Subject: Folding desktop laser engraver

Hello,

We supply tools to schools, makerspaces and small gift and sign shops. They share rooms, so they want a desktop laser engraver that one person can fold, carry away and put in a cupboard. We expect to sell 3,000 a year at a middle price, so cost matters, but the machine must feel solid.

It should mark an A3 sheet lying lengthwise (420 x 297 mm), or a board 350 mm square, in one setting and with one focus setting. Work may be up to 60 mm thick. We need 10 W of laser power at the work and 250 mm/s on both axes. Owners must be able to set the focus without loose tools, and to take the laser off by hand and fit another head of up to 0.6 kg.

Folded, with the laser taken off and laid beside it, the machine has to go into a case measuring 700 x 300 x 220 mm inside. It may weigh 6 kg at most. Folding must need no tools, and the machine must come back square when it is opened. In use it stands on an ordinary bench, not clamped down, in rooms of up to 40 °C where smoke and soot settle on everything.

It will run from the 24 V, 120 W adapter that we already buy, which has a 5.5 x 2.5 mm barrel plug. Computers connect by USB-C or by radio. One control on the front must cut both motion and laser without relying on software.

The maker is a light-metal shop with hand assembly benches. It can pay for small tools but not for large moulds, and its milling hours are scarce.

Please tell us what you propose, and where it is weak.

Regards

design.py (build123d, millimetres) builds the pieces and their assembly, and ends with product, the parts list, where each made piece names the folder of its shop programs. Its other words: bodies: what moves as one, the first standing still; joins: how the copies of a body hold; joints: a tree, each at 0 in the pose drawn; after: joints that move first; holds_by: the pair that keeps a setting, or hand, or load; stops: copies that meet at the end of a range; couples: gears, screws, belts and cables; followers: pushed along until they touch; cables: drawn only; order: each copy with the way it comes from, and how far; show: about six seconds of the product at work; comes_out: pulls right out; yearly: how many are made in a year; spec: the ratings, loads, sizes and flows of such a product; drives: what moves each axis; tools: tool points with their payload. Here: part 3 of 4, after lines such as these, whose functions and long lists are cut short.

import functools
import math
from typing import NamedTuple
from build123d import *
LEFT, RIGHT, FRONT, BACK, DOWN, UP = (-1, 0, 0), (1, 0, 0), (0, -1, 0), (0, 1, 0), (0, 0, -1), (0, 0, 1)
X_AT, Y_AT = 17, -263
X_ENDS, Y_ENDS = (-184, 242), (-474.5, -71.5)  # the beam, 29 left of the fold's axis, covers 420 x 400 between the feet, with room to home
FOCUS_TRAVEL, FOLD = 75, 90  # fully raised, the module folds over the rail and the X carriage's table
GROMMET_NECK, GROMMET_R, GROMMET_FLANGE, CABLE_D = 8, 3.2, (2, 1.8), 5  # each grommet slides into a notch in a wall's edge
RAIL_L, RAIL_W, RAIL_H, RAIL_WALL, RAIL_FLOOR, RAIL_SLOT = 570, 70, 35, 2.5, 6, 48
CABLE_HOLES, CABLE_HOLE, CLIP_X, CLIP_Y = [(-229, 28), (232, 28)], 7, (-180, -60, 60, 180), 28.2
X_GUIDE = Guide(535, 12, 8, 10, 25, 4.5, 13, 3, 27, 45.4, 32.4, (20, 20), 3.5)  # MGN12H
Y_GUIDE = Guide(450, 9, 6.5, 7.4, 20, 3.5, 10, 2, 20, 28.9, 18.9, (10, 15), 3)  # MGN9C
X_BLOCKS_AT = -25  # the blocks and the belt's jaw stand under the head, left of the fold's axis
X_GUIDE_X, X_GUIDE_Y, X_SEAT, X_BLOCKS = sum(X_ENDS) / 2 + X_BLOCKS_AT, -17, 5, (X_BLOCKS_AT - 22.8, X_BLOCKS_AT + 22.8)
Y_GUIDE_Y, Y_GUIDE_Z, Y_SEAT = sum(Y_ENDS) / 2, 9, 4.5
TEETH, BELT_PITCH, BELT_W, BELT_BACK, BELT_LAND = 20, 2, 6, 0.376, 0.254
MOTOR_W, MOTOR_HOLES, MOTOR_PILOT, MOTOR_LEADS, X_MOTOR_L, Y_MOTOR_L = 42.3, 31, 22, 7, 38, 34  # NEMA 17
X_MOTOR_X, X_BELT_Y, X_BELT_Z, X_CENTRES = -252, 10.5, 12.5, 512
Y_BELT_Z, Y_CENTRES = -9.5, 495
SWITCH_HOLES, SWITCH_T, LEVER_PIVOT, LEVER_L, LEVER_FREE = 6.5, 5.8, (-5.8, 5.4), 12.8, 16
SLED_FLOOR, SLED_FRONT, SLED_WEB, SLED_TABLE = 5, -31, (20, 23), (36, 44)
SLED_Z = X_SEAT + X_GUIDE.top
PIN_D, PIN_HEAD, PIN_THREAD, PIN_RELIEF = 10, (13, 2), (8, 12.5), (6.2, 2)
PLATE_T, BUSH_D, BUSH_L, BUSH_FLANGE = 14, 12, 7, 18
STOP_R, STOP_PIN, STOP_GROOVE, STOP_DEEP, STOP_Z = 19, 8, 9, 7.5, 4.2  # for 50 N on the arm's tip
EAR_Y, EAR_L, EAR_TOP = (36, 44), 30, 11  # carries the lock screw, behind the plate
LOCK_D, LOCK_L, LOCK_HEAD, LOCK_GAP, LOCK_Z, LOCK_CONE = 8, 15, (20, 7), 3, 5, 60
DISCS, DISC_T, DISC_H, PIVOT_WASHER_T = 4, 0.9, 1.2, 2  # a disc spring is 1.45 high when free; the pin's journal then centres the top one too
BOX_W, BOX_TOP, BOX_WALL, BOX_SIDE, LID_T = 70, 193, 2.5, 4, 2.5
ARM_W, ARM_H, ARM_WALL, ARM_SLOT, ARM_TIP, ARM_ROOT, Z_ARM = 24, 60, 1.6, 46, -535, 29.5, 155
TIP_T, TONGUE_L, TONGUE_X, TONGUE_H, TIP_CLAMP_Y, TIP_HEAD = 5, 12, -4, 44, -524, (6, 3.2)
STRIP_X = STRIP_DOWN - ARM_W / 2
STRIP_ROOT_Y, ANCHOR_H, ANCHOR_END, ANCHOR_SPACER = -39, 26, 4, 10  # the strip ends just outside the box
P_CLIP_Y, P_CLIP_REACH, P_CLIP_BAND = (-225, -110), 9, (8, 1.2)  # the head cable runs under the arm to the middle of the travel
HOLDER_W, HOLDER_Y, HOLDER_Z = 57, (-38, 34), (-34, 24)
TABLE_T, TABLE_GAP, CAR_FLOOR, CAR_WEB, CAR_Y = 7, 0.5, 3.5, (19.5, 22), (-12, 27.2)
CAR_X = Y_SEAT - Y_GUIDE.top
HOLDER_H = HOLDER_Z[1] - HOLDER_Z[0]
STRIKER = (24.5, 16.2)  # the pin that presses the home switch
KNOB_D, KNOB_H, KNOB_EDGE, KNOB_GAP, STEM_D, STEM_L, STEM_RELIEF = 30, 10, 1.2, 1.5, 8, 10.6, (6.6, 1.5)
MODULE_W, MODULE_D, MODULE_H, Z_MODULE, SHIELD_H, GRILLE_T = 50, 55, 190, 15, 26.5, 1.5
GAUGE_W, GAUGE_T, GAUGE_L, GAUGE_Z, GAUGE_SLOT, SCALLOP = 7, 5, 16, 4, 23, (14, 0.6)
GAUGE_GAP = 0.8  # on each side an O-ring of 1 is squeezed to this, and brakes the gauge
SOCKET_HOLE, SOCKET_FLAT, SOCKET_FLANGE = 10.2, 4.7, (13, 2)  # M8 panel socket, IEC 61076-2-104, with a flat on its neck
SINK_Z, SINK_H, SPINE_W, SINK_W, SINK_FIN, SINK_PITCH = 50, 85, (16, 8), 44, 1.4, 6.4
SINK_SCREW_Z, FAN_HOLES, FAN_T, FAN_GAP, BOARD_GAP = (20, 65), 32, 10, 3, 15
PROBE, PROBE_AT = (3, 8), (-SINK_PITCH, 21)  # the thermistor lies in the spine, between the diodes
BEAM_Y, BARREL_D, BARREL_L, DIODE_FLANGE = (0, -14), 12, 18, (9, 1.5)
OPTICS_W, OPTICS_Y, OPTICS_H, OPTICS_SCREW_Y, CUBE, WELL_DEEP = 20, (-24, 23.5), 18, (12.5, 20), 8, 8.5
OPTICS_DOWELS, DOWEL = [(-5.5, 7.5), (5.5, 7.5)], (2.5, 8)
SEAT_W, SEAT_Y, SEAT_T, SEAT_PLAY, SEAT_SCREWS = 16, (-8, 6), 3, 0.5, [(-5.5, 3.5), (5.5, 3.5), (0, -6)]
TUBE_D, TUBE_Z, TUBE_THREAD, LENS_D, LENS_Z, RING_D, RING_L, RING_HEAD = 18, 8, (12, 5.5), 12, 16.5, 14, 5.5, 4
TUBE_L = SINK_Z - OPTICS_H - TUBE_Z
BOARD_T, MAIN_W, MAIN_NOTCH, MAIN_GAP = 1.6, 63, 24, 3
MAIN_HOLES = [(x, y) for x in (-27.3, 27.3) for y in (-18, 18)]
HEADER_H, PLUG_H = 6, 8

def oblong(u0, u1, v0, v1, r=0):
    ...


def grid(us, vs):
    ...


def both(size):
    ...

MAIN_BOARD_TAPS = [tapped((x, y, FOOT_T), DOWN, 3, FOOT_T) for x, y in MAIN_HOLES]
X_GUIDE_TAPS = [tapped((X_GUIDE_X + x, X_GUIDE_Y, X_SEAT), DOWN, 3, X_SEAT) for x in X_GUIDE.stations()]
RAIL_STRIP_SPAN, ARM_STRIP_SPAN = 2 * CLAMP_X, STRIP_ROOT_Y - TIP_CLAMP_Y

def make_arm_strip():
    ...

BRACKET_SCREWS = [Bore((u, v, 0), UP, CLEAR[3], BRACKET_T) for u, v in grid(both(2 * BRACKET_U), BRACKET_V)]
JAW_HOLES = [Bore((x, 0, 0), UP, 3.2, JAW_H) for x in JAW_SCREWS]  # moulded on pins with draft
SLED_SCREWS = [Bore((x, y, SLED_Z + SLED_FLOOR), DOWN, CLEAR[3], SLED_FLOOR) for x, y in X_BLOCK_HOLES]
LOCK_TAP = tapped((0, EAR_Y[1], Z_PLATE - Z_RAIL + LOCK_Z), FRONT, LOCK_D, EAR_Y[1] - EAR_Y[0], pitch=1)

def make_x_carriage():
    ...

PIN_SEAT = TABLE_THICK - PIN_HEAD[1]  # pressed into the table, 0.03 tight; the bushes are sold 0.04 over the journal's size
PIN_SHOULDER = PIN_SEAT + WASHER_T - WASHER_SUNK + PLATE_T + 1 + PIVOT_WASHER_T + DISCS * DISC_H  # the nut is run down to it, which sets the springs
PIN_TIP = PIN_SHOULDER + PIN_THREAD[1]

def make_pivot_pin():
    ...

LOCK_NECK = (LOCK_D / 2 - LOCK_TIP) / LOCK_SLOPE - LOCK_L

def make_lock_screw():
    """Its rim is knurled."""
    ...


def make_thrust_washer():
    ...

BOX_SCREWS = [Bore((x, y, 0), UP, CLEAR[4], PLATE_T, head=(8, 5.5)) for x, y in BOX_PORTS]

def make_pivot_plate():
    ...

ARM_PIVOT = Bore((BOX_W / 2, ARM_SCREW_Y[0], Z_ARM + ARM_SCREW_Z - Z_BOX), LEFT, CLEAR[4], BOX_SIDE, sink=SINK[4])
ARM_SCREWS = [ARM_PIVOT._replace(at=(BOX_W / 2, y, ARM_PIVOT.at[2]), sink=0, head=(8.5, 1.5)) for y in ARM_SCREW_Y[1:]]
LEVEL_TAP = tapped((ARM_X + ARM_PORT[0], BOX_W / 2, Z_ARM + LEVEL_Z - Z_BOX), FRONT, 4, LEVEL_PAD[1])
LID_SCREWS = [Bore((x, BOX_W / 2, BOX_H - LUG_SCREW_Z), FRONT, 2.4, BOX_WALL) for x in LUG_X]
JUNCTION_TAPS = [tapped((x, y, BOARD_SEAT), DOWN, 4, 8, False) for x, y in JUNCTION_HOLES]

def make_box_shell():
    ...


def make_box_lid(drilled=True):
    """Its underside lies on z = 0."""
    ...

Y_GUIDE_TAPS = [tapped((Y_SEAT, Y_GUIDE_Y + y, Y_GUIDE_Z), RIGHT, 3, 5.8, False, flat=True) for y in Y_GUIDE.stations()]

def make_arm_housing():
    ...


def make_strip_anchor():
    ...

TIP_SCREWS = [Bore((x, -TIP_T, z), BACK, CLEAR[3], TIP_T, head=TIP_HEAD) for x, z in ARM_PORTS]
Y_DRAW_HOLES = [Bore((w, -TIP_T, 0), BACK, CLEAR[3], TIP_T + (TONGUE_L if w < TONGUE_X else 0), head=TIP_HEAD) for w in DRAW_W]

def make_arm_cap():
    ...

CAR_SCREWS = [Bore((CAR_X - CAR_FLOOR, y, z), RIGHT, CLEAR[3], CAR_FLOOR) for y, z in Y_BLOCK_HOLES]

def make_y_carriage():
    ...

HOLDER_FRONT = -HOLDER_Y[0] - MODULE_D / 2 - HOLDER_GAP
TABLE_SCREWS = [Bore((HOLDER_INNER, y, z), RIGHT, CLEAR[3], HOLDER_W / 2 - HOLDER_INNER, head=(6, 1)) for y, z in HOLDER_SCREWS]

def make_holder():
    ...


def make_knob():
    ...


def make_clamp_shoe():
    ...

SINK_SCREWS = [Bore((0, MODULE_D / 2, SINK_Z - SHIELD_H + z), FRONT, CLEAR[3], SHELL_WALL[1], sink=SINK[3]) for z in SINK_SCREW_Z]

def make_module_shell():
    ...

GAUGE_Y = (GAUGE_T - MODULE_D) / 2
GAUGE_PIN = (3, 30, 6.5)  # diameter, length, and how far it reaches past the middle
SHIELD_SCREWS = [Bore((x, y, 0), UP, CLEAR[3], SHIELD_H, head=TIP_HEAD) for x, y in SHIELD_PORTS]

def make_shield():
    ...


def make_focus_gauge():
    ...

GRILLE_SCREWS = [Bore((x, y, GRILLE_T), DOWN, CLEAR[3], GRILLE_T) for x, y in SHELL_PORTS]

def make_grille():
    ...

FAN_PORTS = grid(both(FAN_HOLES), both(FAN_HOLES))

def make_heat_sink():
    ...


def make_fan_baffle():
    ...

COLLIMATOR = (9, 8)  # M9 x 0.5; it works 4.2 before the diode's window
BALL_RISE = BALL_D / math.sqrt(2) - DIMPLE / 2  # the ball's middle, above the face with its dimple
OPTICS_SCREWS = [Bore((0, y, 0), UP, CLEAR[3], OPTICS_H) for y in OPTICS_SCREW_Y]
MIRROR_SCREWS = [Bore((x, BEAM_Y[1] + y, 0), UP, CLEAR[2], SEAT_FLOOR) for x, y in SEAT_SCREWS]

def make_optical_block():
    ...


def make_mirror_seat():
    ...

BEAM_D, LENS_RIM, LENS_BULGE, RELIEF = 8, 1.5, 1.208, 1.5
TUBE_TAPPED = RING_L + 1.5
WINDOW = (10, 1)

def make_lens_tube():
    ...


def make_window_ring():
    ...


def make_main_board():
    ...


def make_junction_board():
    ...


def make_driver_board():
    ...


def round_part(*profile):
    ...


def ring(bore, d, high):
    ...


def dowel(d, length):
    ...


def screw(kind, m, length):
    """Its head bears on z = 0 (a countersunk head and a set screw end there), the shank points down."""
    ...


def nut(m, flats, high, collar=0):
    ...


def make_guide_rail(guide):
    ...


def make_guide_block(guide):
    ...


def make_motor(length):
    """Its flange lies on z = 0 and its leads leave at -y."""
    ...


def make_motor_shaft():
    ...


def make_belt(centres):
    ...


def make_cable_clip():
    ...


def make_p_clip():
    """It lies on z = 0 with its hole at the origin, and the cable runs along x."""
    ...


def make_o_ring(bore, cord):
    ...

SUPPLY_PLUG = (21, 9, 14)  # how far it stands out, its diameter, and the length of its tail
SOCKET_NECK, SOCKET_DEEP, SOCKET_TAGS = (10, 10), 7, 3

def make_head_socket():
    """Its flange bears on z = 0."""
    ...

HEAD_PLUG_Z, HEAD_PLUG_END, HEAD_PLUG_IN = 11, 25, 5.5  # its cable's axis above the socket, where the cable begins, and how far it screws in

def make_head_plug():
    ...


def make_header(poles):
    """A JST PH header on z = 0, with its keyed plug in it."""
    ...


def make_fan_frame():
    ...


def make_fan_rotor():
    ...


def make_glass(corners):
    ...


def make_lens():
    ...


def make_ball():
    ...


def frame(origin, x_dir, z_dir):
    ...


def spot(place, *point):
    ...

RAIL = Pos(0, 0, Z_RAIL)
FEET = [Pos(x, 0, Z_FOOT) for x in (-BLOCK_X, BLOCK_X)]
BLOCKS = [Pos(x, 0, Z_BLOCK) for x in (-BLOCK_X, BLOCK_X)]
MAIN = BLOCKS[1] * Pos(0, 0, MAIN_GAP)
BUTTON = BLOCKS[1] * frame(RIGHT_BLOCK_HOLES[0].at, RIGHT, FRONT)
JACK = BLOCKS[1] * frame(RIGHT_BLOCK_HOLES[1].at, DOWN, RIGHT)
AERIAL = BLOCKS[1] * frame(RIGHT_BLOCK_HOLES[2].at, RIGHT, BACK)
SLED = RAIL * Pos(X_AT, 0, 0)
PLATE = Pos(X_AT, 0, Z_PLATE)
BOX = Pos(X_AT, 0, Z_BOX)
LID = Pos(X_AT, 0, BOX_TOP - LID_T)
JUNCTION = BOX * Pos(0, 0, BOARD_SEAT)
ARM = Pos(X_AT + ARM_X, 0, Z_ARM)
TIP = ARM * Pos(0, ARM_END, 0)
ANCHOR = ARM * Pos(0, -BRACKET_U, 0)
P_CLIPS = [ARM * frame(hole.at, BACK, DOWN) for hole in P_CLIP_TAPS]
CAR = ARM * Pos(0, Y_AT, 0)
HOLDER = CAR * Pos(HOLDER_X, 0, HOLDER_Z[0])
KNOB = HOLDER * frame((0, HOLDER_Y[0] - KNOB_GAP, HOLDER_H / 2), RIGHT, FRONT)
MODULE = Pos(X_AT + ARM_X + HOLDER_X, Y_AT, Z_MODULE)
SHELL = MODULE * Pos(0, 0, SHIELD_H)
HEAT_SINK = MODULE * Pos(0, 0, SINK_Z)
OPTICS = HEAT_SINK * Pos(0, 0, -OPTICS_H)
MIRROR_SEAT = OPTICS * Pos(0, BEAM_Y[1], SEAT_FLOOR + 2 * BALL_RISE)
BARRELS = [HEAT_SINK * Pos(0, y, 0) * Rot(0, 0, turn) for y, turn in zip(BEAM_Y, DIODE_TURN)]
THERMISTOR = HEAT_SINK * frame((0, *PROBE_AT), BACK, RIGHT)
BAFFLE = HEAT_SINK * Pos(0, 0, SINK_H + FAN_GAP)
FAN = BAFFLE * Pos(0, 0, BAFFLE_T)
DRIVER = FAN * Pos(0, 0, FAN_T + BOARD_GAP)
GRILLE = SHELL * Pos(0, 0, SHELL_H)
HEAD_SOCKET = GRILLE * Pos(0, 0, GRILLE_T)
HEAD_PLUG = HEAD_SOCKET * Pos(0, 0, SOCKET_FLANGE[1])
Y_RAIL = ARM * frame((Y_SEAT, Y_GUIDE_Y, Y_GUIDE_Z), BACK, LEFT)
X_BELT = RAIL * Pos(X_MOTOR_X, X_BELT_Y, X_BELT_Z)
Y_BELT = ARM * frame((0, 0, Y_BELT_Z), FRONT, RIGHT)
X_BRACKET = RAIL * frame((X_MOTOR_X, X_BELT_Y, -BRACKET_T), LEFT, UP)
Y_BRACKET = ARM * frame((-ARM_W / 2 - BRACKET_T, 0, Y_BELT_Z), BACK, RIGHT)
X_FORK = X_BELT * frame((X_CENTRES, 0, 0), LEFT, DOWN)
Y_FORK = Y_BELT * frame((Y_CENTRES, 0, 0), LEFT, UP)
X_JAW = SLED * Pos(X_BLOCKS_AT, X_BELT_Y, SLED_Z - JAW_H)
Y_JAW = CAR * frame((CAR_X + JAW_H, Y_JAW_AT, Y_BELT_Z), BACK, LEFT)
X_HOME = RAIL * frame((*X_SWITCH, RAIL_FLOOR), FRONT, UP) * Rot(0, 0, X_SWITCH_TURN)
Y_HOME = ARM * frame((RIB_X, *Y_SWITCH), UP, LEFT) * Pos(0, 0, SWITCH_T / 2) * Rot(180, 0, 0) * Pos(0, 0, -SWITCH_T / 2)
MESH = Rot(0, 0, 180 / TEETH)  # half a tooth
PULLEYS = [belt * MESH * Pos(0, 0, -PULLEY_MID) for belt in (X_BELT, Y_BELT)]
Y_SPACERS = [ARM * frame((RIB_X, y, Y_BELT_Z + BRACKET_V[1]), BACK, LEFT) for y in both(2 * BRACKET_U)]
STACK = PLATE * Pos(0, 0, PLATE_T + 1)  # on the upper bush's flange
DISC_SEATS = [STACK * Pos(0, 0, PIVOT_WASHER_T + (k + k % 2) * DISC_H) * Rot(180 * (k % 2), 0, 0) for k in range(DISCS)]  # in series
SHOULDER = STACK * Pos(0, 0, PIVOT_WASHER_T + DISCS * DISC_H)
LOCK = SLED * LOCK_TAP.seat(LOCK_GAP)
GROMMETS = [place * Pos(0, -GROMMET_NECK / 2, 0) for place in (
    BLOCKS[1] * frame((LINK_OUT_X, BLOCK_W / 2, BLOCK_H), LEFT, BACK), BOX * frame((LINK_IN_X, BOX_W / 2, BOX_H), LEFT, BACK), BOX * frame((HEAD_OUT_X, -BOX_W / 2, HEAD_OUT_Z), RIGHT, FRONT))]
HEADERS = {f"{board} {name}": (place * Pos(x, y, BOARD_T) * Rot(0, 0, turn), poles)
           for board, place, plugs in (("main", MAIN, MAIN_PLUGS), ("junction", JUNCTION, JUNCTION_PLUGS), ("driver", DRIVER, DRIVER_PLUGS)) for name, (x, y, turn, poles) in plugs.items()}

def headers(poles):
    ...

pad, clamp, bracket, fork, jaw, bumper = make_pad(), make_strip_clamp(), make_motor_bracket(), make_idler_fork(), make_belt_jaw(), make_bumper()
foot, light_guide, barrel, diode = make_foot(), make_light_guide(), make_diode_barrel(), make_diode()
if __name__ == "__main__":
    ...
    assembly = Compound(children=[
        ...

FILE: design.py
        *[RAIL * Pos(x, y, 0) * round_part((2.8, 0.2), (3.3, 0.2), (3.7, 1), (3.7, RAIL_FLOOR), (4.2, RAIL_FLOOR), (4.2, RAIL_FLOOR + 0.8), (2.8, RAIL_FLOOR + 0.8, 0.5)) for x, y in CABLE_HOLES],  # Cable bush
        *[RAIL * Pos(x, CLIP_Y, RAIL_FLOOR) * make_cable_clip() for x in CLIP_X],  # Cable clip
        MAIN * make_main_board(),  # Main board-1
        *[place * Pos(x, y, 0) * ring(3.2, 6, 3) for place, holes in ((BLOCKS[1], MAIN_HOLES), (HEAT_SINK * Pos(0, 0, SINK_H), FAN_PORTS)) for x, y in holes],  # Short spacer
        *[FEET[1] * h.seat(MAIN_GAP + BOARD_T) * screw("cap", 3, 10) for h in MAIN_BOARD_TAPS],  # Main board screw
        *[place * make_header(2) for place in headers(2)],  # Two-pole plug
        *[place * make_header(3) for place in headers(3)],  # Three-pole plug
        *[place * make_header(4) for place in headers(4)],  # Four-pole plug
        *[place * make_header(5) for place in headers(5)],  # Five-pole plug
        *[place * make_header(10) for place in headers(10)],  # Ten-pole plug
        SLED * make_x_carriage(),  # X carriage-1
        *[SLED * h.seat() * screw("cap", 3, 8) for h in SLED_SCREWS],  # X carriage screw
        *[place * jaw for place in (X_JAW, Y_JAW)],  # Belt jaw
        *[place * h.seat() * screw("button", 3, 14) for place in (X_JAW, Y_JAW) for h in JAW_HOLES],  # Jaw screw
        SLED * Pos(0, 0, SLED_TABLE[1] - PIN_SEAT) * make_pivot_pin(),  # Pivot pin-1
        SLED * Pos(-STOP_R, 0, SLED_TABLE[0]) * dowel(STOP_PIN, 16),  # Stop pin-1
        SLED * Pos(0, 0, SLED_TABLE[1]) * make_thrust_washer(),  # Thrust washer-1
        PLATE * make_pivot_plate(),  # Pivot plate-1
        *[PLATE * place * round_part((5.02, 1 - BUSH_L), (5.55, 1 - BUSH_L), (6, 1.8 - BUSH_L), (6, 0), (9, 0), (9, 1), (5.3, 1), (5.02, 0.7)) for place in (Pos(0, 0, PLATE_T), Pos(0, 0, 1.2) * Rot(180, 0, 0))],  # Bush
        STACK * ring(10.5, 20, PIVOT_WASHER_T),  # Pivot washer-1
        *[place * round_part((10, 0), (10, DISC_T), (5.1, DISC_H), (5.1, DISC_H - DISC_T)) for place in DISC_SEATS],  # Disc spring
        SHOULDER * ring(8.4, 24, PIVOT_WASHER_T),  # Shoulder washer-1
        SHOULDER * Pos(0, 0, PIVOT_WASHER_T) * nut(PIN_THREAD[0], 13, 6.8, 2.4),  # Pivot nut-1
        PLATE * Plane((-STOP_R, -STOP_PIN / 2 - 12, STOP_Z), z_dir=FRONT).location * screw("set", 4, 12),  # Stop screw-1
        LOCK * make_lock_screw(),  # Lock screw-1
        BOX * make_box_shell(),  # Box shell-1
        *[PLATE * h.seat() * screw("cap", 4, 16) for h in BOX_SCREWS],  # Box screw
        LID * make_box_lid(),  # Box lid-1
        *[LID * Rot(0, 0, turn) * light_guide for turn in (0, 180)],  # Light guide
        JUNCTION * make_junction_board(),  # Junction board-1
        *[BOX * h.seat() * screw("pan", 2.2, 8) for h in LID_SCREWS],  # Lid screw
        *[BOX * h.seat(BOARD_T) * screw("button", 4, 8) for h in JUNCTION_TAPS],  # Junction board screw
        ARM * make_arm_housing(),  # Arm housing-1
        BOX * ARM_PIVOT.seat() * screw("sunk", 4, 12),  # Arm pivot screw-1
        *[BOX * h.seat() * screw("button", 4, 10) for h in ARM_SCREWS],  # Arm screw
        BOX * LEVEL_TAP.seat(ARM_ROOT + 6 - BOX_W / 2) * screw("set", 4, 6),  # Level screw-1
        *[place * make_p_clip() for place in P_CLIPS],  # P clip
        *[place * Pos(0, 0, 2 * P_CLIP_BAND[1]) * screw("button", 3, 8) for place in P_CLIPS],  # P clip screw
        TIP * make_arm_cap(),  # Arm cap-1
        *[TIP * h.seat() * screw("cap", 3, 10) for h in TIP_SCREWS],  # Arm cap screw
        *[TIP * h.seat() * screw("cap", 3, 22) for h in Y_DRAW_HOLES],  # Y draw screw
        ARM * frame((STRIP_X, TIP_CLAMP_Y + ARM_STRIP_SPAN / 2, 0), FRONT, LEFT) * make_arm_strip(),  # Arm strip-1
        Y_RAIL * make_guide_rail(Y_GUIDE),  # Y guide-1
        CAR * frame((Y_SEAT, 0, Y_GUIDE_Z), BACK, LEFT) * make_guide_block(Y_GUIDE),  # Y block-1
        *[ARM * h.seat(Y_GUIDE.high - Y_GUIDE.sink) * screw("cap", 3, 8) for h in Y_GUIDE_TAPS[1:-1]],  # Y guide screw
        Y_BRACKET * make_motor(Y_MOTOR_L),  # Y motor-1
        Y_BRACKET * Rot(0, 0, 180) * MESH * make_motor_shaft(),  # Y motor shaft-1
        ANCHOR * make_strip_anchor(),  # Strip anchor-1
        Y_SPACERS[0] * ring(3.2, 6, ANCHOR_SPACER),  # Strip spacer-1
        *[place * ring(3.2, 6, BOARD_GAP) for place in [Y_SPACERS[1], *[FAN * Pos(x, y, FAN_T) for x, y in FAN_PORTS]]],  # Long spacer
        Y_SPACERS[1] * Pos(0, 0, BOARD_GAP) * ring(3.2, 7, 0.5),  # Spacer washer-1
        *[Y_BRACKET * h.seat() * screw("cap", 3, 25) for h in BRACKET_SCREWS[1::2]],  # Y bracket screw
        Y_BRACKET * BRACKET_SCREWS[0].seat() * screw("cap", 3, 8),  # Strip bolt-1
        Y_BELT * make_belt(Y_CENTRES),  # Y belt-1
        CAR * make_y_carriage(),  # Y carriage-1
        *[CAR * h.seat() * screw("wafer", 3, 6) for h in CAR_SCREWS],  # Y carriage screw
        CAR * Plane((CAR_X - CAR_FLOOR, *STRIKER), z_dir=RIGHT).location * dowel(3, 12),  # Striker-1
        HOLDER * make_holder(),  # Holder-1
        *[HOLDER * h.seat() * screw("wafer", 3, 8) for h in TABLE_SCREWS],  # Holder screw
        KNOB * make_knob(),  # Knob-1
        KNOB * Pos(0, 0, -STEM_L) * make_clamp_shoe(),  # Clamp shoe-1
        SHELL * make_module_shell(),  # Module shell-1
        MODULE * make_shield(),  # Shield-1
        *[MODULE * h.seat() * screw("cap", 3, 30) for h in SHIELD_SCREWS],  # Shield screw
        MODULE * Pos(0, GAUGE_Y, GAUGE_Z) * make_focus_gauge(),  # Focus gauge-1
        MODULE * Plane((GAUGE_PIN[2], GAUGE_Y, GAUGE_Z), z_dir=LEFT).location * ring(1.8, GAUGE_PIN[0] + 0.09, GAUGE_PIN[1]),  # Gauge pin-1
        *[MODULE * Plane((x, GAUGE_Y, GAUGE_Z), z_dir=RIGHT).location * make_o_ring(GAUGE_PIN[0], 1) for x in both(GAUGE_W + GAUGE_GAP)],  # Gauge ring
        GRILLE * make_grille(),  # Grille-1
        *[GRILLE * h.seat() * screw("wafer", 3, 8) for h in GRILLE_SCREWS],  # Grille screw
        HEAT_SINK * make_heat_sink(),  # Heat sink-1
        *[SHELL * h.seat() * screw("sunk", 3, 8) for h in SINK_SCREWS],  # Heat sink screw
        *[place * barrel for place in BARRELS],  # Diode barrel
        *[place * Pos(0, 0, BARREL_L) * Rot(180, 0, 0) * diode for place in BARRELS],  # Laser diode
        THERMISTOR * round_part((0, 0), (PROBE[0] / 2, 0, 0.5), (PROBE[0] / 2, PROBE[1]), (0, PROBE[1])),  # Thermistor-1

        *[HEAT_SINK * Pos(0, y, 0.5) * round_part((0, 3), (3.5, 3), (3.5, 0), (COLLIMATOR[0] / 2, 0), (COLLIMATOR[0] / 2, COLLIMATOR[1]), (0, COLLIMATOR[1])) for y in BEAM_Y],  # Collimator
        OPTICS * make_optical_block(),  # Optical block-1
        *[OPTICS * h.seat() * screw("cap", 3, 25) for h in OPTICS_SCREWS],  # Optics screw
        OPTICS * Pos(0, BEAM_Y[0], OPTICS_H - WELL_DEEP) * make_glass(oblong(*both(CUBE), 0, CUBE)),  # Combiner cube-1
        *[OPTICS * Pos(x, y, OPTICS_H - DOWEL[1] / 2) * dowel(*DOWEL) for x, y in OPTICS_DOWELS],  # Optics dowel
        MIRROR_SEAT * Pos(0, 0, -BALL_RISE) * make_ball(),  # Mirror ball-1
        MIRROR_SEAT * make_mirror_seat(),  # Mirror seat-1
        *[OPTICS * h.seat() * screw("cap", 2, 10) for h in MIRROR_SCREWS],  # Mirror screw
        MIRROR_SEAT * Pos(0, 0, SEAT_T) * make_glass([(-CUBE / 2, 0), (CUBE / 2, 0), (-CUBE / 2, CUBE)]),  # Mirror prism-1
        MODULE * Pos(0, 0, TUBE_Z) * make_lens_tube(),  # Lens tube-1
        MODULE * Pos(0, 0, LENS_Z) * make_lens(),  # Lens-1
        MODULE * Pos(0, 0, TUBE_Z) * make_window_ring(),  # Window ring-1
        MODULE * Pos(0, 0, TUBE_Z + RING_L - WINDOW[1] - 0.2) * round_part((0, 0), (WINDOW[0] / 2, 0), (WINDOW[0] / 2, WINDOW[1]), (0, WINDOW[1])),  # Window-1
        BAFFLE * make_fan_baffle(),  # Fan baffle-1
        FAN * make_fan_frame(),  # Fan frame-1
        FAN * make_fan_rotor(),  # Fan rotor-1
        DRIVER * make_driver_board(),  # Driver board-1
        *[DRIVER * Pos(x, y, BOARD_T) * screw("cap", 3, 40) for x, y in FAN_PORTS],  # Stack screw
        HEAD_SOCKET * make_head_socket(),  # Head socket-1
        GRILLE * Pos(0, 0, -2.5) * nut(SOCKET_NECK[0], 12, 2.5),  # Head socket nut-1
        HEAD_PLUG * make_head_plug(),  # Head plug-1
    ])


# ---------------------------------------------------------------- the product

BLUE_GREY, DARK_GREY = "#716e86 anodised aluminium", "#3b3c4b anodised aluminium"
PROFILE_ALLOY = "aluminium 6063-T6"


def n(name, *numbers):
    """Copies by their numbers; one number alone counts from 1, and a pair is a first and a last."""
    first, last = (1, *numbers) if len(numbers) == 1 else numbers
    return [f"{name}-{k}" for k in range(first, last + 1)]


def made(name, material, finish, **more):
    return {name: {"folder": name.lower().replace(" ", "_"), "material": material, "finish": finish, **more}}


def bought(name, what, material=None, finish=None, grams=None, **more):
    return {name: {"bought": what, **{k: v for k, v in dict(material=material, finish=finish, grams=grams).items() if v}, **more}}


def thread(male, d, pitch, start, end):
    return {"male": male, "d": d, "pitch": pitch, "from": list(start), "to": list(end)}


def face_threads(points, z, deep):
    return [thread(False, 3, 0.5, (x, y, z), (x, y, z - deep)) for x, y in points]


def wafer(name, length):
    return bought(name, f"ultra-low head socket screw M3 x {length}", "steel", "blackened steel", 0.4, threads=[thread(True, 3, 0.5, (0, 0, 0), (0, 0, -length))])


def put(copies, way=None, travel=40, **more):
    return {"put": [copies] if isinstance(copies, str) else copies, **({"from": list(way), "travel": travel} if way else {}), **more}


def group(name, *steps):
    return {"group": name, "steps": list(steps)}


def plugs(board):
    """The headers' copies on one board."""
    names = {2: "Two-pole plug", 3: "Three-pole plug", 4: "Four-pole plug", 5: "Five-pole plug", 10: "Ten-pole plug"}
    return [f"{names[poles]}-{[k for k, v in HEADERS.items() if v[1] == poles].index(key) + 1}" for key, (_, poles) in HEADERS.items() if key.startswith(board)]


def run(body, place, *stations):
    """Stations of a cable on one body, in the coordinates of a place: x, y, z, and a direction where it has to hold one."""
    return [[body, spot(place, *s[:3]), *[spot(Rot(*place.orientation), *way) for way in s[3:]]] for s in stations]


def lead(d, colour, *runs):
    """A station without a direction takes that of the arc through its neighbours."""
    through = [station for part in runs for station in part]
    for before, station, after in zip(through, through[1:], through[2:]):
        if len(station) == 2:
            back, on = Vector(station[1]) - Vector(before[1]), Vector(after[1]) - Vector(station[1])
            station.append([round(v, 3) for v in (back / back.length ** 2 + on / on.length ** 2).normalized()])
    return {"d": d, "finish": f"{colour} plastic", "through": through}


def into(body, name, across=0):
    return run(body, HEADERS[name][0], (across, 0, PLUG_H, DOWN))


def drive_group(k, axis, bracket, *more):
    """Motor, bracket and pulley are built aside."""
    out, pulley = tuple(round(v) for v in Plane(bracket).z_dir), Plane(PULLEYS[k - 1])
    return group(f"{axis} drive", put([f"{axis} motor-1", f"{axis} motor shaft-1"]), put(f"Motor bracket-{k}", out), put(n("Motor screw", 4 * k - 3, 4 * k), out), put(f"Pulley-{k}", out),
                 put(f"Pulley screw-{2 * k - 1}", pulley.x_dir, 15), put(f"Pulley screw-{2 * k}", pulley.y_dir, 15), *more)


def belt_group(k, axis):
    """On the bench the belt is led round its idler, and both its ends are pressed into the jaw."""
    return group(f"{axis} belt", put(f"Idler fork-{k}"), put([f"Idler wheel-{k}", f"Idler bearing-{k}"], LEFT if k == 1 else BACK), put(f"Idler pin-{k}", UP if k == 1 else LEFT),
                 put(f"{axis} belt-1", in_place="threaded"), put(f"Belt jaw-{k}", DOWN if k == 1 else RIGHT))


X_MOTOR_NAME, Y_MOTOR_NAME = "stepper motor NEMA 17, 38 long, D shaft 5, 1.5 A, 0.36 N m", "stepper motor NEMA 17, 34 long, D shaft 5, 1.3 A, 0.26 N m"
X_GUIDE_NAME, Y_GUIDE_NAME = "profile rail and carriage miniature 12, long, 535 long, 3.72 kN", "profile rail and carriage miniature 9, standard, 450 long, 1.86 kN"
IDLER_NAME = "idler pulley GT2, 20 teeth, 6 mm belt, on two ball bearings, bore 3"
SWITCH_NAME = "limit switch, snap action with hinge lever, 12.8 x 6.5 x 5.8, 1 A"
BUTTON_NAME = "panel push button 16 mm, latching, flush, 3 A, lit 24 V"
JACK_NAME = "DC panel jack 5.5 x 2.5 with solder tags, M12 neck, 24 V 5 A"
FAN_NAME = "axial fan 40 x 40 x 10, 24 V, 11 m3/h"
MOTOR_THREADS = face_threads(grid(both(MOTOR_HOLES), both(MOTOR_HOLES)), 0, 4.5)
TURN_PER_MM = 360 / (TEETH * BELT_PITCH)

SLED_COPIES = ["X carriage-1", *n("X block", 2), *n("X carriage screw", 8), "Belt jaw-1", *n("Jaw screw", 2), "Pivot pin-1", "Stop pin-1"]
CAR_COPIES = ["Y carriage-1", "Y block-1", *n("Y carriage screw", 4), "Belt jaw-2", *n("Jaw screw", 3, 4), "Striker-1"]
SLED_ASIDE = {c: [150, 0, 0] for c in SLED_COPIES}  # the carriages are run out of the way
CAR_ASIDE = {c: [0, -150, 0] for c in CAR_COPIES}
X_SCREWS_UNDER = [f"X guide screw-{k + 1}" for k, h in enumerate(X_GUIDE_TAPS[1:-1]) if abs(h.at[0] - X_AT - X_BLOCKS_AT) < 70]
Y_SCREWS_UNDER = [f"Y guide screw-{k + 1}" for k, h in enumerate(Y_GUIDE_TAPS[1:-1]) if abs(h.at[1] - Y_AT) < 60]

TABLE = Pos()
# The link cable lies on the table, with slack for the whole X travel and for folding.
# The head cable hangs round the arm from its front clip. It is slackest as drawn, with the head beside that clip, and then stays 70 above the table.
LINK_WAY = [(241, 85, 30), (233, 155, 6), (203, 182, 2.6), (174, 150, 2.6), (154, 91, 2.6), (110, 45, 2.6), (62, -1, 2.6), (32, 7, 2.6), (12, 37, 5), (2, 68, 30), (1, 80, 80), (5, 76, 150)]
HEAD_WAY = [(72, -268, 206), (104, -275, 189), (131, -285, 163), (143.5, -295, 128), (141, -305, 96), (125, -312, 78), (101, -315, 72), (76, -308, 74), (44, -298, 85), (29, -280, 101), (30, -258, 114)]

product = {
    "name": "Folding desktop laser engraver",
    "yearly": 3000,
    "pieces": {
        **made("Rail housing", PROFILE_ALLOY, BLUE_GREY), **made("Foot", PROFILE_ALLOY, BLUE_GREY),
        **made("Pad", "rubber NBR", "black rubber"), **made("Left block", PROFILE_ALLOY, BLUE_GREY), **made("Right block", PROFILE_ALLOY, BLUE_GREY),
        **made("Left cap", PROFILE_ALLOY, BLUE_GREY), **made("Right cap", PROFILE_ALLOY, BLUE_GREY),
        **made("Rail strip", "stainless spring steel 301", "stainless steel", flexible=True), **made("Arm strip", "stainless spring steel 301", "stainless steel", flexible=True),
        **made("Strip clamp", "steel DC01", "blackened steel"), **made("Motor bracket", "steel DC01", "zinc steel"),
        **made("Idler fork", PROFILE_ALLOY, "aluminium"), **made("Belt jaw", "PA6-GF30", "black plastic"), **made("Bumper", "rubber NBR", "black rubber"),
        **made("X carriage", PROFILE_ALLOY, DARK_GREY, threads=[thread(False, LOCK_D, 1, LOCK_TAP.at, (0, EAR_Y[0], LOCK_TAP.at[2]))]),
        **made("Pivot pin", "stainless steel 303", "stainless steel", threads=[thread(True, PIN_THREAD[0], 1.25, (0, 0, PIN_SHOULDER + PIN_RELIEF[1]), (0, 0, PIN_TIP))]),
        **made("Lock screw", "stainless steel 303", "stainless steel", threads=[thread(True, LOCK_D, 1, (0, 0, -STEM_RELIEF[1]), (0, 0, LOCK_NECK))]),
        **made("Thrust washer", "acetal (POM)", "black plastic"), **made("Pivot plate", PROFILE_ALLOY, BLUE_GREY), **made("Box shell", PROFILE_ALLOY, BLUE_GREY),
        **made("Box lid", "PC-ABS", "#4a4a58 plastic"), **made("Light guide", "PC", "#5b7be0 plastic"),
        **made("Arm housing", PROFILE_ALLOY, DARK_GREY), **made("Arm cap", PROFILE_ALLOY, DARK_GREY), **made("Strip anchor", PROFILE_ALLOY, "aluminium"), **made("Y carriage", PROFILE_ALLOY, DARK_GREY),
        **made("Holder", PROFILE_ALLOY, BLUE_GREY, threads=[thread(False, STEM_D, 1, (0, HOLDER_Y[0], HOLDER_H / 2), (0, HOLDER_Y[0] + HOLDER_FRONT, HOLDER_H / 2))]),
        **made("Knob", "aluminium 6061-T6", "polished aluminium", threads=[thread(True, STEM_D, 1, (0, 0, -STEM_RELIEF[1]), (0, 0, -STEM_L))]),
        **made("Clamp shoe", "acetal (POM)", "white plastic"),
        **made("Module shell", PROFILE_ALLOY, BLUE_GREY), **made("Shield", PROFILE_ALLOY, BLUE_GREY), **made("Focus gauge", PROFILE_ALLOY, BLUE_GREY),
        **made("Grille", "aluminium 5052-H32", DARK_GREY), **made("Heat sink", PROFILE_ALLOY, "black anodised aluminium"), **made("Diode barrel", "brass C360", "brass"),
        **made("Fan baffle", "aluminium 5052-H32", "aluminium"), **made("Mirror seat", "aluminium 5052-H32", "aluminium"),
        **made("Optical block", PROFILE_ALLOY, "black anodised aluminium", threads=[thread(False, TUBE_THREAD[0], 1, (0, 0, 0), (0, 0, 7))]),
        **made("Lens tube", "aluminium 6061-T6", "black anodised aluminium", threads=[thread(True, TUBE_THREAD[0], 1, (0, 0, TUBE_L + RELIEF), (0, 0, TUBE_L + TUBE_THREAD[1])), thread(False, RING_D, 1, (0, 0, 0), (0, 0, TUBE_TAPPED))]),
        **made("Window ring", "brass C360", "brass", threads=[thread(True, RING_D, 1, (0, 0, RELIEF), (0, 0, RING_L))]),
        **made("Main board", "FR4", "green plastic"), **made("Junction board", "FR4", "green plastic"), **made("Driver board", "FR4", "black plastic"),
        **bought("X guide", X_GUIDE_NAME, "bearing steel", "ground steel", 348),
        **bought("X block", X_GUIDE_NAME, "bearing steel", "ground steel", 54, threads=face_threads(grid(*map(both, X_GUIDE.holes)), X_GUIDE.top, X_GUIDE.deep)),
        **bought("Y guide", Y_GUIDE_NAME, "bearing steel", "ground steel", 171),
        **bought("Y block", Y_GUIDE_NAME, "bearing steel", "ground steel", 16, threads=face_threads(grid(*map(both, Y_GUIDE.holes)), Y_GUIDE.top, Y_GUIDE.deep)),
        **bought("X motor", X_MOTOR_NAME, "laminated steel", "black paint", 256, threads=MOTOR_THREADS), **bought("X motor shaft", X_MOTOR_NAME, "stainless steel 303", "ground steel", 4),
        **bought("Y motor", Y_MOTOR_NAME, "laminated steel", "black paint", 216, threads=MOTOR_THREADS), **bought("Y motor shaft", Y_MOTOR_NAME, "stainless steel 303", "ground steel", 4),
        **bought("Pulley", "timing pulley GT2, 20 teeth, 6 mm belt, bore 5", "aluminium 6061", "aluminium", 6, threads=[thread(False, 3, 0.5, (2, 0, 4.5), (8, 0, 4.5)), thread(False, 3, 0.5, (0, 2, 4.5), (0, 8, 4.5))]),
        **bought("Idler wheel", IDLER_NAME, "aluminium 6061", "aluminium", 3.5), **bought("Idler bearing", IDLER_NAME, "bearing steel", "ground steel", 1),
        **bought("X belt", f"timing belt round-tooth 2 mm, 6 wide, {2 * (X_CENTRES + TEETH)} long", "rubber", "black rubber", 8, flexible=True),
        **bought("Y belt", f"timing belt round-tooth 2 mm, 6 wide, {2 * (Y_CENTRES + TEETH)} long", "rubber", "black rubber", 7.6, flexible=True),
        **bought("Home switch", SWITCH_NAME, "pbt", "black plastic", 0.5), **bought("Switch lever", SWITCH_NAME, "stainless spring steel 301", "stainless steel", 0.1),
        **bought("Button body", BUTTON_NAME, "stainless steel 304", "stainless steel", 13.7, threads=[thread(True, 16, 1, (0, 0, 0), (0, 0, -15))]),
        **bought("Button", BUTTON_NAME, "stainless steel 304", "#5ee08a plastic", 2.3),
        **bought("Button nut", "hex lock nut M16x1, 18 across flats, 3 high", "nickel brass", "nickel", 2.4, threads=[thread(False, 16, 1, (0, 0, 0), (0, 0, 3))]),
        **bought("Supply socket", JACK_NAME, "pa6, glass-filled", "black plastic", 2.6, threads=[thread(True, 12, 1, (0, 0, 0), (0, 0, -14))]),
        **bought("Socket nut", "hex lock nut M12x1, 14 across flats, 4.3 high", "nickel brass", "nickel", 2.1, threads=[thread(False, 12, 1, (0, 0, 0), (0, 0, 4.3))]),
        **bought("Supply plug", "angled DC plug 5.5 x 2.5, moulded on the lead of the 24 V 5 A adapter", "pvc", "black plastic", 4),
        **bought("Grommet", "D-shaped slide-in strain relief, moulded on its 5 mm cable, for an 8 mm notch in a 2.5 mm wall", "rubber", "black rubber", 0.6),
        **bought("P clip", "nylon P-clip for a 5 mm cable, hole 3.2", "pa66", "black plastic", 0.4),
        **bought("Cable bush", "rubber cable sleeve with a flange, for a 7 mm hole, bore 5.6", "rubber", "black rubber", 0.1),
        **bought("Cable clip", "self-adhesive nylon cable clip 8 x 7.6 x 5", "pa6", "black plastic", 0.15),
        **bought("Aerial", "panel antenna 2.4 GHz, 14 x 5, M6 neck, with a U.FL lead", "ABS", "black plastic", 2.5, threads=[thread(True, 6, 1, (0, 0, 0), (0, 0, -8))]),
        **bought("Two-pole plug", "JST PH header with plug, 2 poles, 2 A", "pa66", "white plastic", 0.2),
        **bought("Three-pole plug", "JST PH header with plug, 3 poles, 2 A", "pa66", "white plastic", 0.3),
        **bought("Four-pole plug", "JST PH header with plug, 4 poles, 2 A", "pa66", "white plastic", 0.4),
        **bought("Five-pole plug", "JST PH header with plug, 5 poles, 2 A", "pa66", "white plastic", 0.5),
        **bought("Ten-pole plug", "JST PH header with plug, 10 poles, 2 A", "pa66", "white plastic", 0.9),
        **bought("Head socket", "M8 panel socket, 4 poles, 4 A, front mounting, M10 x 0.75 neck with a flat", "nickel brass", "black plastic", 5,
                 threads=[thread(True, SOCKET_NECK[0], 0.75, (0, 0, 0), (0, 0, -SOCKET_NECK[1])), thread(False, 8, 1, (0, 0, SOCKET_FLANGE[1]), (0, 0, SOCKET_FLANGE[1] - SOCKET_DEEP))]),
        **bought("Head socket nut", "hex lock nut M10x0.75, 12 across flats, 2.5 high", "nickel brass", "nickel", 1, threads=[thread(False, SOCKET_NECK[0], 0.75, (0, 0, 0), (0, 0, 2.5))]),
        **bought("Head plug", "angled M8 plug with a screw ring, 4 poles, 4 A, moulded on a 5 mm cable", "pvc", "black plastic", 8, threads=[thread(True, 8, 1, (0, 0, 0), (0, 0, -HEAD_PLUG_IN))]),
        **bought("Bush", "flanged plain bush 10 x 12 x 7, flange 18, plastic", "filled pa6 with solid lubricant", "dark grey plastic", 0.56),
        **bought("Disc spring", "disc spring 20 x 10.2 x 0.9, free height 1.45, 700 N as fitted", "spring steel 51CrV4", "blackened steel", 1.64),
        **bought("Shoulder washer", "large washer ISO 7093, M8, 8.4 x 24 x 2", "steel", "zinc steel", 6.2),
        **bought("Mirror ball", "bearing ball 3 mm", "bearing steel", "ground steel", 0.11),
        **bought("Thermistor", "NTC thermistor probe 10 k, 3 x 8, with two leads", "epoxy", "black plastic", 0.2),
        **bought("Short spacer", "aluminium round spacer M3 x 3, plain, outside 6", "aluminium", "aluminium", 0.16),
        **bought("Long spacer", "aluminium round spacer M3 x 15, plain, outside 6", "aluminium", "aluminium", 0.8),
        **bought("X stop spacer", "aluminium round spacer M3 x 5, plain, outside 6", "aluminium", "aluminium", 0.27),
        **bought("Y stop spacer", "aluminium round spacer M3 x 3, plain, outside 6", "aluminium", "aluminium", 0.16),
        **bought("Strip spacer", "aluminium round spacer M3 x 10, plain, outside 6", "aluminium", "aluminium", 0.54),
        **bought("Gauge pin", "slotted spring pin ISO 8752 3 x 30", "spring steel", "blackened steel", 1),
        **bought("Laser diode", "laser diode 450 nm 5.5 W, TO-9, 4.5 V 3 A", "copper", "gold", 1.2),
        **bought("Collimator", "collimating lens f 8 mm in a threaded cell M9 x 0.5", "glass", "clear", 1.5, threads=[thread(True, COLLIMATOR[0], 0.5, (0, 0, 0), (0, 0, COLLIMATOR[1]))]),
        **bought("Combiner cube", "polarising beam combiner cube 8 mm, 450 nm", "glass", "clear", 1.3), **bought("Mirror prism", "right-angle mirror prism 8 mm", "glass", "chrome", 0.65),
        **bought("Lens", "singlet lens 12 mm, plano-convex, f 30 mm, glass", "glass", "clear", 0.6), **bought("Window", "coated glass window 10 x 1", "glass", "clear", 0.2),
        **bought("Fan frame", FAN_NAME, "pbt, glass-filled", "black plastic", 10), **bought("Fan rotor", FAN_NAME, "pbt, glass-filled", "dark grey plastic", 6.8),
        **wafer("Strip screw", 6), **wafer("Strip root screw", 6), **wafer("Y carriage screw", 6), **wafer("Holder screw", 8), **wafer("Grille screw", 8),
        **{name: {"bought": size} for name, size in {
            "Inner bolt": "ISO4762 M4x45", "Outer bolt": "ISO4762 M4x50", "X guide screw": "ISO4762 M3x8", "Y guide screw": "ISO4762 M3x8", "Motor screw": "ISO7380 M3x6",
            "X bracket screw": "ISO4762 M3x8", "Pulley screw": "ISO4026 M3x5", "Idler pin": "ISO2338 3x18", "X draw screw": "ISO10642 M3x10", "Switch screw": "ISO4762 M2x10",
            "Main board screw": "ISO4762 M3x10", "X carriage screw": "ISO4762 M3x8", "Jaw screw": "ISO7380 M3x14", "Stop pin": "ISO2338 8x16", "Pivot washer": "ISO7089 M10",
            "Pivot nut": "ISO7040 M8", "Stop screw": "ISO4026 M4x12", "Box screw": "ISO4762 M4x16", "Lid screw": "TAPPING 2.2x8", "Junction board screw": "ISO7380 M4x8",
            "Arm pivot screw": "ISO10642 M4x12", "Arm screw": "ISO7380 M4x10", "Level screw": "ISO4026 M4x6", "P clip screw": "ISO7380 M3x8",
            "Arm cap screw": "ISO4762 M3x10", "Y draw screw": "ISO4762 M3x22", "Spacer washer": "ISO7089 M3", "Y bracket screw": "ISO4762 M3x25",
            "Strip bolt": "ISO4762 M3x8", "Switch nut": "ISO4032 M2", "Striker": "ISO2338 3x12", "Optics dowel": "ISO2338 2.5x8", "Mirror screw": "ISO4762 M2x10", "Shield screw": "ISO4762 M3x30",
            "Heat sink screw": "ISO10642 M3x8", "Optics screw": "ISO4762 M3x25", "Stack screw": "ISO4762 M3x40", "X stop screw": "ISO4762 M3x12", "Y stop screw": "ISO4762 M3x10",
            "Cap screw": "ISO4762 M3x12", "Aerial nut": "ISO4035 M6", "Gauge ring": "ORING 3x1"}.items()}},
    "bodies": {
        "base": ["Rail housing-1"],
        "x rotor": ["X motor shaft-1", "Pulley-1", *n("Pulley screw", 2)], "x idler": ["Idler wheel-1"], "x lever": ["Switch lever-1"], "button": ["Button-1"],
        "x carriage": [*SLED_COPIES, "Pivot washer-1", *n("Disc spring", DISCS), "Shoulder washer-1", "Pivot nut-1"], "lock": ["Lock screw-1"],
        "arm": ["Pivot plate-1", "Thrust washer-1", *n("Bush", 2), "Stop screw-1", "Box shell-1", *n("Box screw", 4), *n("Grommet", 2, 3), "Box lid-1", *n("Light guide", 2),
                "Junction board-1", *plugs("junction"), *n("Lid screw", 2), *n("Junction board screw", 2), "Arm housing-1", "Arm pivot screw-1", *n("Arm screw", 2), "Level screw-1", "Arm cap-1", *n("Arm cap screw", 2),
                *n("Y draw screw", 2), "Arm strip-1", "Strip clamp-3", *n("Strip screw", 5, 6), *n("Strip root screw", 2), "Y guide-1", *n("Y guide screw", len(Y_GUIDE_TAPS) - 2), *n("Bumper", 3, 4), "Motor bracket-2",
                "Y motor-1", *n("Motor screw", 5, 8), "Strip spacer-1", "Long spacer-1", "Spacer washer-1", *n("Y bracket screw", 2), "Strip bolt-1", "Strip anchor-1", "Y belt-1", *n("P clip", 2), *n("P clip screw", 2),
                "Idler fork-2", "Idler bearing-2", "Idler pin-2", "Home switch-2", *n("Switch screw", 3, 4), *n("Switch nut", 3, 4), *n("Y stop spacer", 2), *n("Y stop screw", 2)],
        "y rotor": ["Y motor shaft-1", "Pulley-2", *n("Pulley screw", 3, 4)], "y idler": ["Idler wheel-2"], "y lever": ["Switch lever-2"],
        "y carriage": [*CAR_COPIES, "Holder-1", *n("Holder screw", 4)], "knob": ["Knob-1", "Clamp shoe-1"],
        "module": ["Module shell-1", "Shield-1", *n("Shield screw", 3), "Gauge pin-1", *n("Gauge ring", 2), "Grille-1", *n("Grille screw", 4), "Heat sink-1", *n("Heat sink screw", 2), *n("Diode barrel", 2),
                   *n("Laser diode", 2), *n("Collimator", 2), "Thermistor-1", "Optical block-1", *n("Optics screw", 2), *n("Optics dowel", 2), "Combiner cube-1", "Mirror ball-1", "Mirror seat-1", *n("Mirror screw", 3),
                   "Mirror prism-1", "Lens tube-1", "Lens-1", "Window ring-1", "Window-1", "Fan baffle-1", "Fan frame-1", *n("Short spacer", 5, 8), *n("Long spacer", 2, 5),
                   "Driver board-1", *plugs("driver"), *n("Stack screw", 4), "Head socket-1", "Head socket nut-1", "Head plug-1"],
        "fan": ["Fan rotor-1"], "gauge": ["Focus gauge-1"]},
    # All machine screws go in with medium thread locker, the dowels and the pivot pin with retaining compound.
    "joins": [
        *[[f"Pad-{k + 1}", f"Foot-{k // 2 + 1}", "glue"] for k in range(4)],
        *[[*pair, "press"] for pair in zip(n("Bumper", 4), n("X stop screw", 2) + n("Y stop screw", 2))], *[[clip, "Rail housing-1", "glue"] for clip in n("Cable clip", len(CLIP_X))],
        *[[f"Idler pin-{k}", f"Idler fork-{k}", "press"] for k in (1, 2)],
        ["Pivot pin-1", "X carriage-1", "press"], ["Stop pin-1", "X carriage-1", "press"], ["Striker-1", "Y carriage-1", "press"],
        *[[bush, "Pivot plate-1", "press"] for bush in n("Bush", 2)], *[[guide, "Box lid-1", "glue"] for guide in n("Light guide", 2)],
        *[[bush, "Rail housing-1", "press"] for bush in n("Cable bush", 2)], ["Supply plug-1", "Supply socket-1", "press"],
        *[[plug, f"{board.title()} board-1", "solder"] for board in ("main", "junction", "driver") for plug in plugs(board)],
        ["Clamp shoe-1", "Knob-1", "press"], ["Gauge pin-1", "Shield-1", "press"],
        *[[f"Diode barrel-{k}", "Heat sink-1", "press"] for k in (1, 2)], *[[f"Laser diode-{k}", f"Diode barrel-{k}", "press"] for k in (1, 2)],
        *[[pin, "Optical block-1", "press"] for pin in n("Optics dowel", 2)], ["Thermistor-1", "Heat sink-1", "glue"],
        ["Combiner cube-1", "Optical block-1", "glue"], ["Mirror prism-1", "Mirror seat-1", "glue"], ["Lens-1", "Lens tube-1", "glue"], ["Window-1", "Window ring-1", "glue"]],
    "joints": [
        {"name": "x", "type": "slide", "on": "base", "moves": "x carriage", "at": spot(SLED, 0, X_GUIDE_Y, SLED_Z), "axis": RIGHT, "range": [x - X_AT for x in X_ENDS]},
        # The disc springs press 700 N on the thrust washer, which then stays seated up to 9 N m of bending; arm and head make 6.4.
        # The lock screw's cone holds the arm against its stop, open or folded; the X drive's peak puts 13 N m on it, or 370 N on the cone.
        {"name": "lock", "type": "screw", "on": "x carriage", "moves": "lock", "at": spot(LOCK, 0, 0, 0), "axis": BACK, "pitch": 1, "range": [0, 9 * 360], "comes_out": True},
        {"name": "fold", "type": "hinge", "on": "x carriage", "moves": "arm", "at": spot(PLATE, 0, 0, 0), "axis": UP, "range": [0, FOLD], "after": {"knob": 180, "focus": FOCUS_TRAVEL, "lock": 4 * 360}, "holds_by": ["Lock screw-1", "Pivot plate-1"]},
        {"name": "y", "type": "slide", "on": "arm", "moves": "y carriage", "at": spot(CAR, CAR_X, 0, Y_GUIDE_Z), "axis": FRONT, "range": [Y_AT - y for y in Y_ENDS[::-1]]},
        {"name": "knob", "type": "screw", "on": "y carriage", "moves": "knob", "at": spot(KNOB, 0, 0, 0), "axis": FRONT, "pitch": 1, "range": [0, 9 * 360], "comes_out": True},
        # The module has no stop of its own: it is let down until the gauge stands on the work, here on the bare table.
        {"name": "focus", "type": "slide", "on": "y carriage", "moves": "module", "at": spot(HOLDER, 0, 0, HOLDER_H / 2), "axis": UP, "range": [GAUGE_L - GAUGE_Z - Z_MODULE, FOCUS_TRAVEL], "after": {"knob": 180, "gauge": 180}, "comes_out": True, "holds_by": ["Clamp shoe-1", "Module shell-1"]},
        {"name": "gauge", "type": "hinge", "on": "module", "moves": "gauge", "at": spot(MODULE, 0, GAUGE_Y, GAUGE_Z), "axis": RIGHT, "range": [0, 180], "holds_by": ["Gauge ring-1", "Focus gauge-1"]},
        {"name": "x rotor", "type": "hinge", "on": "base", "moves": "x rotor", "at": spot(X_BELT, 0, 0, 0), "axis": UP},
        {"name": "x idler", "type": "hinge", "on": "base", "moves": "x idler", "at": spot(X_FORK, 0, 0, 0), "axis": UP},
        {"name": "y rotor", "type": "hinge", "on": "arm", "moves": "y rotor", "at": spot(Y_BELT, 0, 0, 0), "axis": RIGHT},
        {"name": "y idler", "type": "hinge", "on": "arm", "moves": "y idler", "at": spot(Y_FORK, 0, 0, 0), "axis": RIGHT},
        {"name": "x home", "type": "hinge", "on": "base", "moves": "x lever", "at": spot(X_HOME, *LEVER_PIVOT, SWITCH_T / 2), "axis": DOWN, "range": [0, LEVER_FREE + 1]},
        {"name": "y home", "type": "hinge", "on": "arm", "moves": "y lever", "at": spot(Y_HOME, *LEVER_PIVOT, SWITCH_T / 2), "axis": LEFT, "range": [0, LEVER_FREE + 1]},
        {"name": "button", "type": "slide", "on": "base", "moves": "button", "at": spot(BUTTON, 0, 0, 2), "axis": BACK, "range": [0, 2.5]},
        {"name": "fan", "type": "hinge", "on": "module", "moves": "fan", "at": spot(FAN, 0, 0, 0), "axis": UP}],
    "stops": [
        {"joint": "x", "at": X_ENDS[0] - X_AT, "between": ["X block-1", "Bumper-1"]}, {"joint": "x", "at": X_ENDS[1] - X_AT, "between": ["X block-2", "Bumper-2"]},
        {"joint": "y", "at": Y_AT - Y_ENDS[0], "between": ["Y block-1", "Bumper-3"]}, {"joint": "y", "at": Y_AT - Y_ENDS[1], "between": ["Y block-1", "Bumper-4"]},
        {"joint": "fold", "at": 0, "between": ["Stop screw-1", "Stop pin-1"]}, {"joint": "fold", "at": FOLD, "between": ["Pivot plate-1", "Stop pin-1"]},
        {"joint": "gauge", "at": 0, "between": ["Focus gauge-1", "Shield-1"]}, {"joint": "gauge", "at": 180, "between": ["Focus gauge-1", "Shield-1"]}],
    "couples": [
        {"follows": "x rotor", "drive": "x", "ratio": -TURN_PER_MM, "between": ["Pulley-1", "Belt jaw-1"], "belt": "X belt-1"},
        {"follows": "x idler", "drive": "x rotor", "between": ["Idler wheel-1", "Pulley-1"], "belt": "X belt-1"},
        {"follows": "y rotor", "drive": "y", "ratio": -TURN_PER_MM, "between": ["Pulley-2", "Belt jaw-2"], "belt": "Y belt-1"},
        {"follows": "y idler", "drive": "y rotor", "between": ["Idler wheel-2", "Pulley-2"], "belt": "Y belt-1"}],
    "followers": [
        {"joint": "x home", "between": ["Switch lever-1", "X block-1"], "toward": -1}, {"joint": "y home", "between": ["Switch lever-2", "Striker-1"], "toward": -1}],
    # Forces: half of a motor's holding torque over the pulley's radius, and no more than the belt's 26 N; the peak is the holding torque.
    # At 2 m/s2 X needs about 14 N with its friction, and Y about 5 N.
    "drives": [{"joint": "x", "by": ["X motor-1", "X motor shaft-1"], "rated": 26, "peak": 56, "speed": 250, "brake": False},
               {"joint": "y", "by": ["Y motor-1", "Y motor shaft-1"], "rated": 20, "peak": 40, "speed": 250, "brake": False}],
    "tools": [{"on": "Holder-1", "at": spot(MODULE, 0, 0, GAUGE_Z - GAUGE_L), "payload_kg": 0.6}],
    # Rails: 24 V 5 A from the adapter, fused at 4 A; behind the button's power switch it feeds the three stepper drivers and the 3.3 V 2 A converter.
    # The laser's 24 V 2 A has a switch of its own behind that one; the driver board steps it down to 9.5 V, and its current sink holds 2.85 A in the two diodes in series, in every pulse.
    # Stop button: its lead holds the power switch on; released, it cuts the drives and the laser. Its contact and its lamp share one ground core, on a three-pole plug.
    # X motor, 1.5 A: its driver on the main board, by the lead in the rail. X home switch: an input there, by the lead beside it.
    # Y motor, 1.3 A, and Y home switch: their driver and input on the main board, by the link cable, the junction board and their own leads.
    # Diodes and fan (24 V 0.1 A): the driver board, by the link cable and the head cable. The heat sink's thermistor: an input on the main board, by the same way.
    # Both home inputs and the thermistor's have an RC filter. The tilt sensor sits on the main board.
    # The X leads and the head socket's lead are 60 longer than their way, so that they are plugged in before the block or the grille goes on.
    "cables": [
        lead(4, "black", run("base", JACK, (0, SUPPLY_PLUG[2], 2 + SUPPLY_PLUG[0] - SUPPLY_PLUG[1] / 2, BACK)), run("base", TABLE, (303, 75, 15), (295, 130, 2, (-0.25, 1, 0)), (270, 190, 2, (-0.5, 1, 0)))),
        *[lead(1.6, colour, run("base", JACK, (0, y, -18, DOWN)), run("base", BLOCKS[1], *way), into("base", "main supply", across))  # the centre pin is plus, and goes to poles 1 and 2
          for colour, y, way, across in (("red", 0, [(11, 13, 24), (18, 5, 31), (26, -3, 27)], -2), ("black", -4, [(11, 8, 22), (18, 1, 26), (26, -0.5, 22)], 2))],
        lead(2.2, "grey", run("base", BUTTON, (0, 0, -33, DOWN)), run("base", BLOCKS[1], (4, 5.5, 25), (9, -3, 31), (15.5, -19, 29)), into("base", "main button")),
        lead(2.4, "grey", run("base", X_BRACKET * Rot(0, 0, -90), (0, -MOTOR_W / 2 - 1, MOTOR_LEADS - X_MOTOR_L, FRONT)),
             run("base", RAIL, (-222, 16, -26), (-226, 25, -13), (-228.2, 28.5, 1, UP), (-218, 30, 12, RIGHT), (-190, 29.6, 8.2, RIGHT), (190, 29.6, 8.2, RIGHT), (222, 30, 13, RIGHT), (233, 28.5, 2, DOWN)),
             run("base", BLOCKS[1], (-17.5, 19, 25), (-14, 3, 24), (-14, -12, 25), (-21, -20, 27), (-28, -13, 28), (-28, -3, 26)), into("base", "main x motor")),
        lead(1.6, "grey", run("base", X_HOME, (0, -5, SWITCH_T / 2, FRONT)),
             run("base", RAIL, (-277, 0, 8.5, BACK), (-270, 20, 8), (-256, 26, 7.7, RIGHT), (-200, 26.6, 7.7, RIGHT), (190, 26.6, 7.7, RIGHT), (223, 26.5, 10.5, RIGHT), (230.5, 26.5, 3, DOWN)),
             run("base", BLOCKS[1], (-21, 18, 30), (-20, 0, 31), (-19, -13, 30), (-24, -16, 22), (-23, -2, 19), (-23, 13, 21), (-28, 17, 27), (-30, 8, 31), (-29, -4, 22)), into("base", "main x home")),
        lead(1.1, "black", run("base", AERIAL, (0, 0, -8, DOWN)), run("base", BLOCKS[1], (6, 17, 29), (-8, 6, 29), (-15, -8, 20), (-17, -19.5, 10), (-17, -26.6, 8.6, FRONT))),  # ends on the radio module's own U.FL socket
        lead(3.4, "grey", run("base", GROMMETS[0], (0, 0, 0, DOWN)), into("base", "main link")),
        lead(CABLE_D, "black", run("base", GROMMETS[0], (0, 0, 0, UP)), run("base", TABLE, *LINK_WAY), run("arm", GROMMETS[1], (0, 0, 0, DOWN))),
        lead(2.4, "grey", run("arm", GROMMETS[1], (0, 0, 0, DOWN), (1.5, 0, -14, DOWN)), into("arm", "junction link")),  # the ten cores lie flat here, in two rows
        lead(2.4, "grey", run("arm", Y_BRACKET, (0, -MOTOR_W / 2 - 1, MOTOR_LEADS - Y_MOTOR_L, FRONT)),
             run("arm", BOX, (-21, -8, 12.5), (-18, -20, 14), (-17, -28.5, 26, UP), (-17, -29, 73, UP), (-14, -23, 83)), into("arm", "junction y motor")),
        lead(1.2, "grey", run("arm", Y_HOME, (0, -5, SWITCH_T / 2, FRONT)), run("arm", BOX, (17, -20, 68.5), (8, -9, 71.5), (3.5, -7.5, 76.5), (-0.5, -7, 81, LEFT)), into("arm", "junction y home")),
        lead(2.6, "grey", run("arm", GROMMETS[2], (0, 0, 0, DOWN)),
             run("arm", BOX, (19, -21, 12), (0, -17.5, 6, LEFT), (-14, -20, 8), (-22, -28.5, 24, UP), (-22, -29, 73, UP), (-22.5, -23, 83)), into("arm", "junction head")),
        lead(CABLE_D, "black", run("module", HEAD_PLUG, (HEAD_PLUG_END, 0, HEAD_PLUG_Z, RIGHT)), run("module", TABLE, *HEAD_WAY),
             *[run("arm", clip, (0, P_CLIP_REACH, CABLE_D / 2 + P_CLIP_BAND[1], RIGHT)) for clip in P_CLIPS], run("arm", GROMMETS[2], (0, 0, 0, DOWN))),
        lead(2.2, "grey", run("module", HEAD_SOCKET, (0, 0, -SOCKET_NECK[1] - SOCKET_TAGS, DOWN)), run("module", DRIVER, (-2, -6, 6), (-11, -9, 11), (-15, 1, 17), (-6, 10.5, 21), (8, 9, 20)), into("module", "driver head")),

        *[lead(1.2, colour, run("module", HEAT_SINK, (*pin, BARREL_L + 5, UP), (*pin, SINK_H - 4, UP), (x, pin[1] + 5, SINK_H + 1.5, BACK), (x, 18.8, SINK_H + 1.5, BACK), (x, 22.8, SINK_H + 5.5, UP)),
               run("module", DRIVER, (x, 23.4, 9, UP)), into("module", "driver diodes", math.copysign(2, x + 1.3))) for colour, x, pin in (("red", -2.6, (0, BEAM_Y[0] + 1.27)), ("black", 0, (1.27, BEAM_Y[1])))],
        lead(1.2, "blue", run("module", HEAT_SINK, (0, BEAM_Y[0] - 1.27, BARREL_L + 5, UP), (-1, BEAM_Y[0] - 1.27, SINK_H - 5, UP), (-1.3, sum(BEAM_Y) / 2, SINK_H + 1.5, FRONT), (-1.27, BEAM_Y[1], SINK_H - 5, DOWN),
                              (-1.27, BEAM_Y[1], BARREL_L + 5, DOWN))),
        lead(1.2, "grey", run("module", THERMISTOR, (0, 0, PROBE[1], UP)),
             run("module", HEAT_SINK, (13, PROBE_AT[0], PROBE_AT[1] + 5, UP), (13, PROBE_AT[0], SINK_H - 3, UP), (11, -1.5, SINK_H + 1.5), (2.8, 18.8, SINK_H + 1.5, BACK), (2.8, 22.8, SINK_H + 5.5, UP)),
             run("module", DRIVER, (5, 23.4, 9, UP)), into("module", "driver probe")),
        *[lead(1, colour, run("module", FAN, (x, -20, 1, FRONT), (x, -23.5, 4.5, UP)), run("module", DRIVER, (x, -23.5, 9, UP)), into("module", "driver fan", x)) for colour, x in (("red", -1), ("black", 1))]],
    # Each switch is slid in its slots until it trips just before the bumper. The driver is trimmed and the mirror is set with both diodes lit, before the source goes into the shell.
    # The stop screw squares the arm and the level screw levels it, both from outside, on the finished machine.
    "order": [
        put("Rail housing-1"),
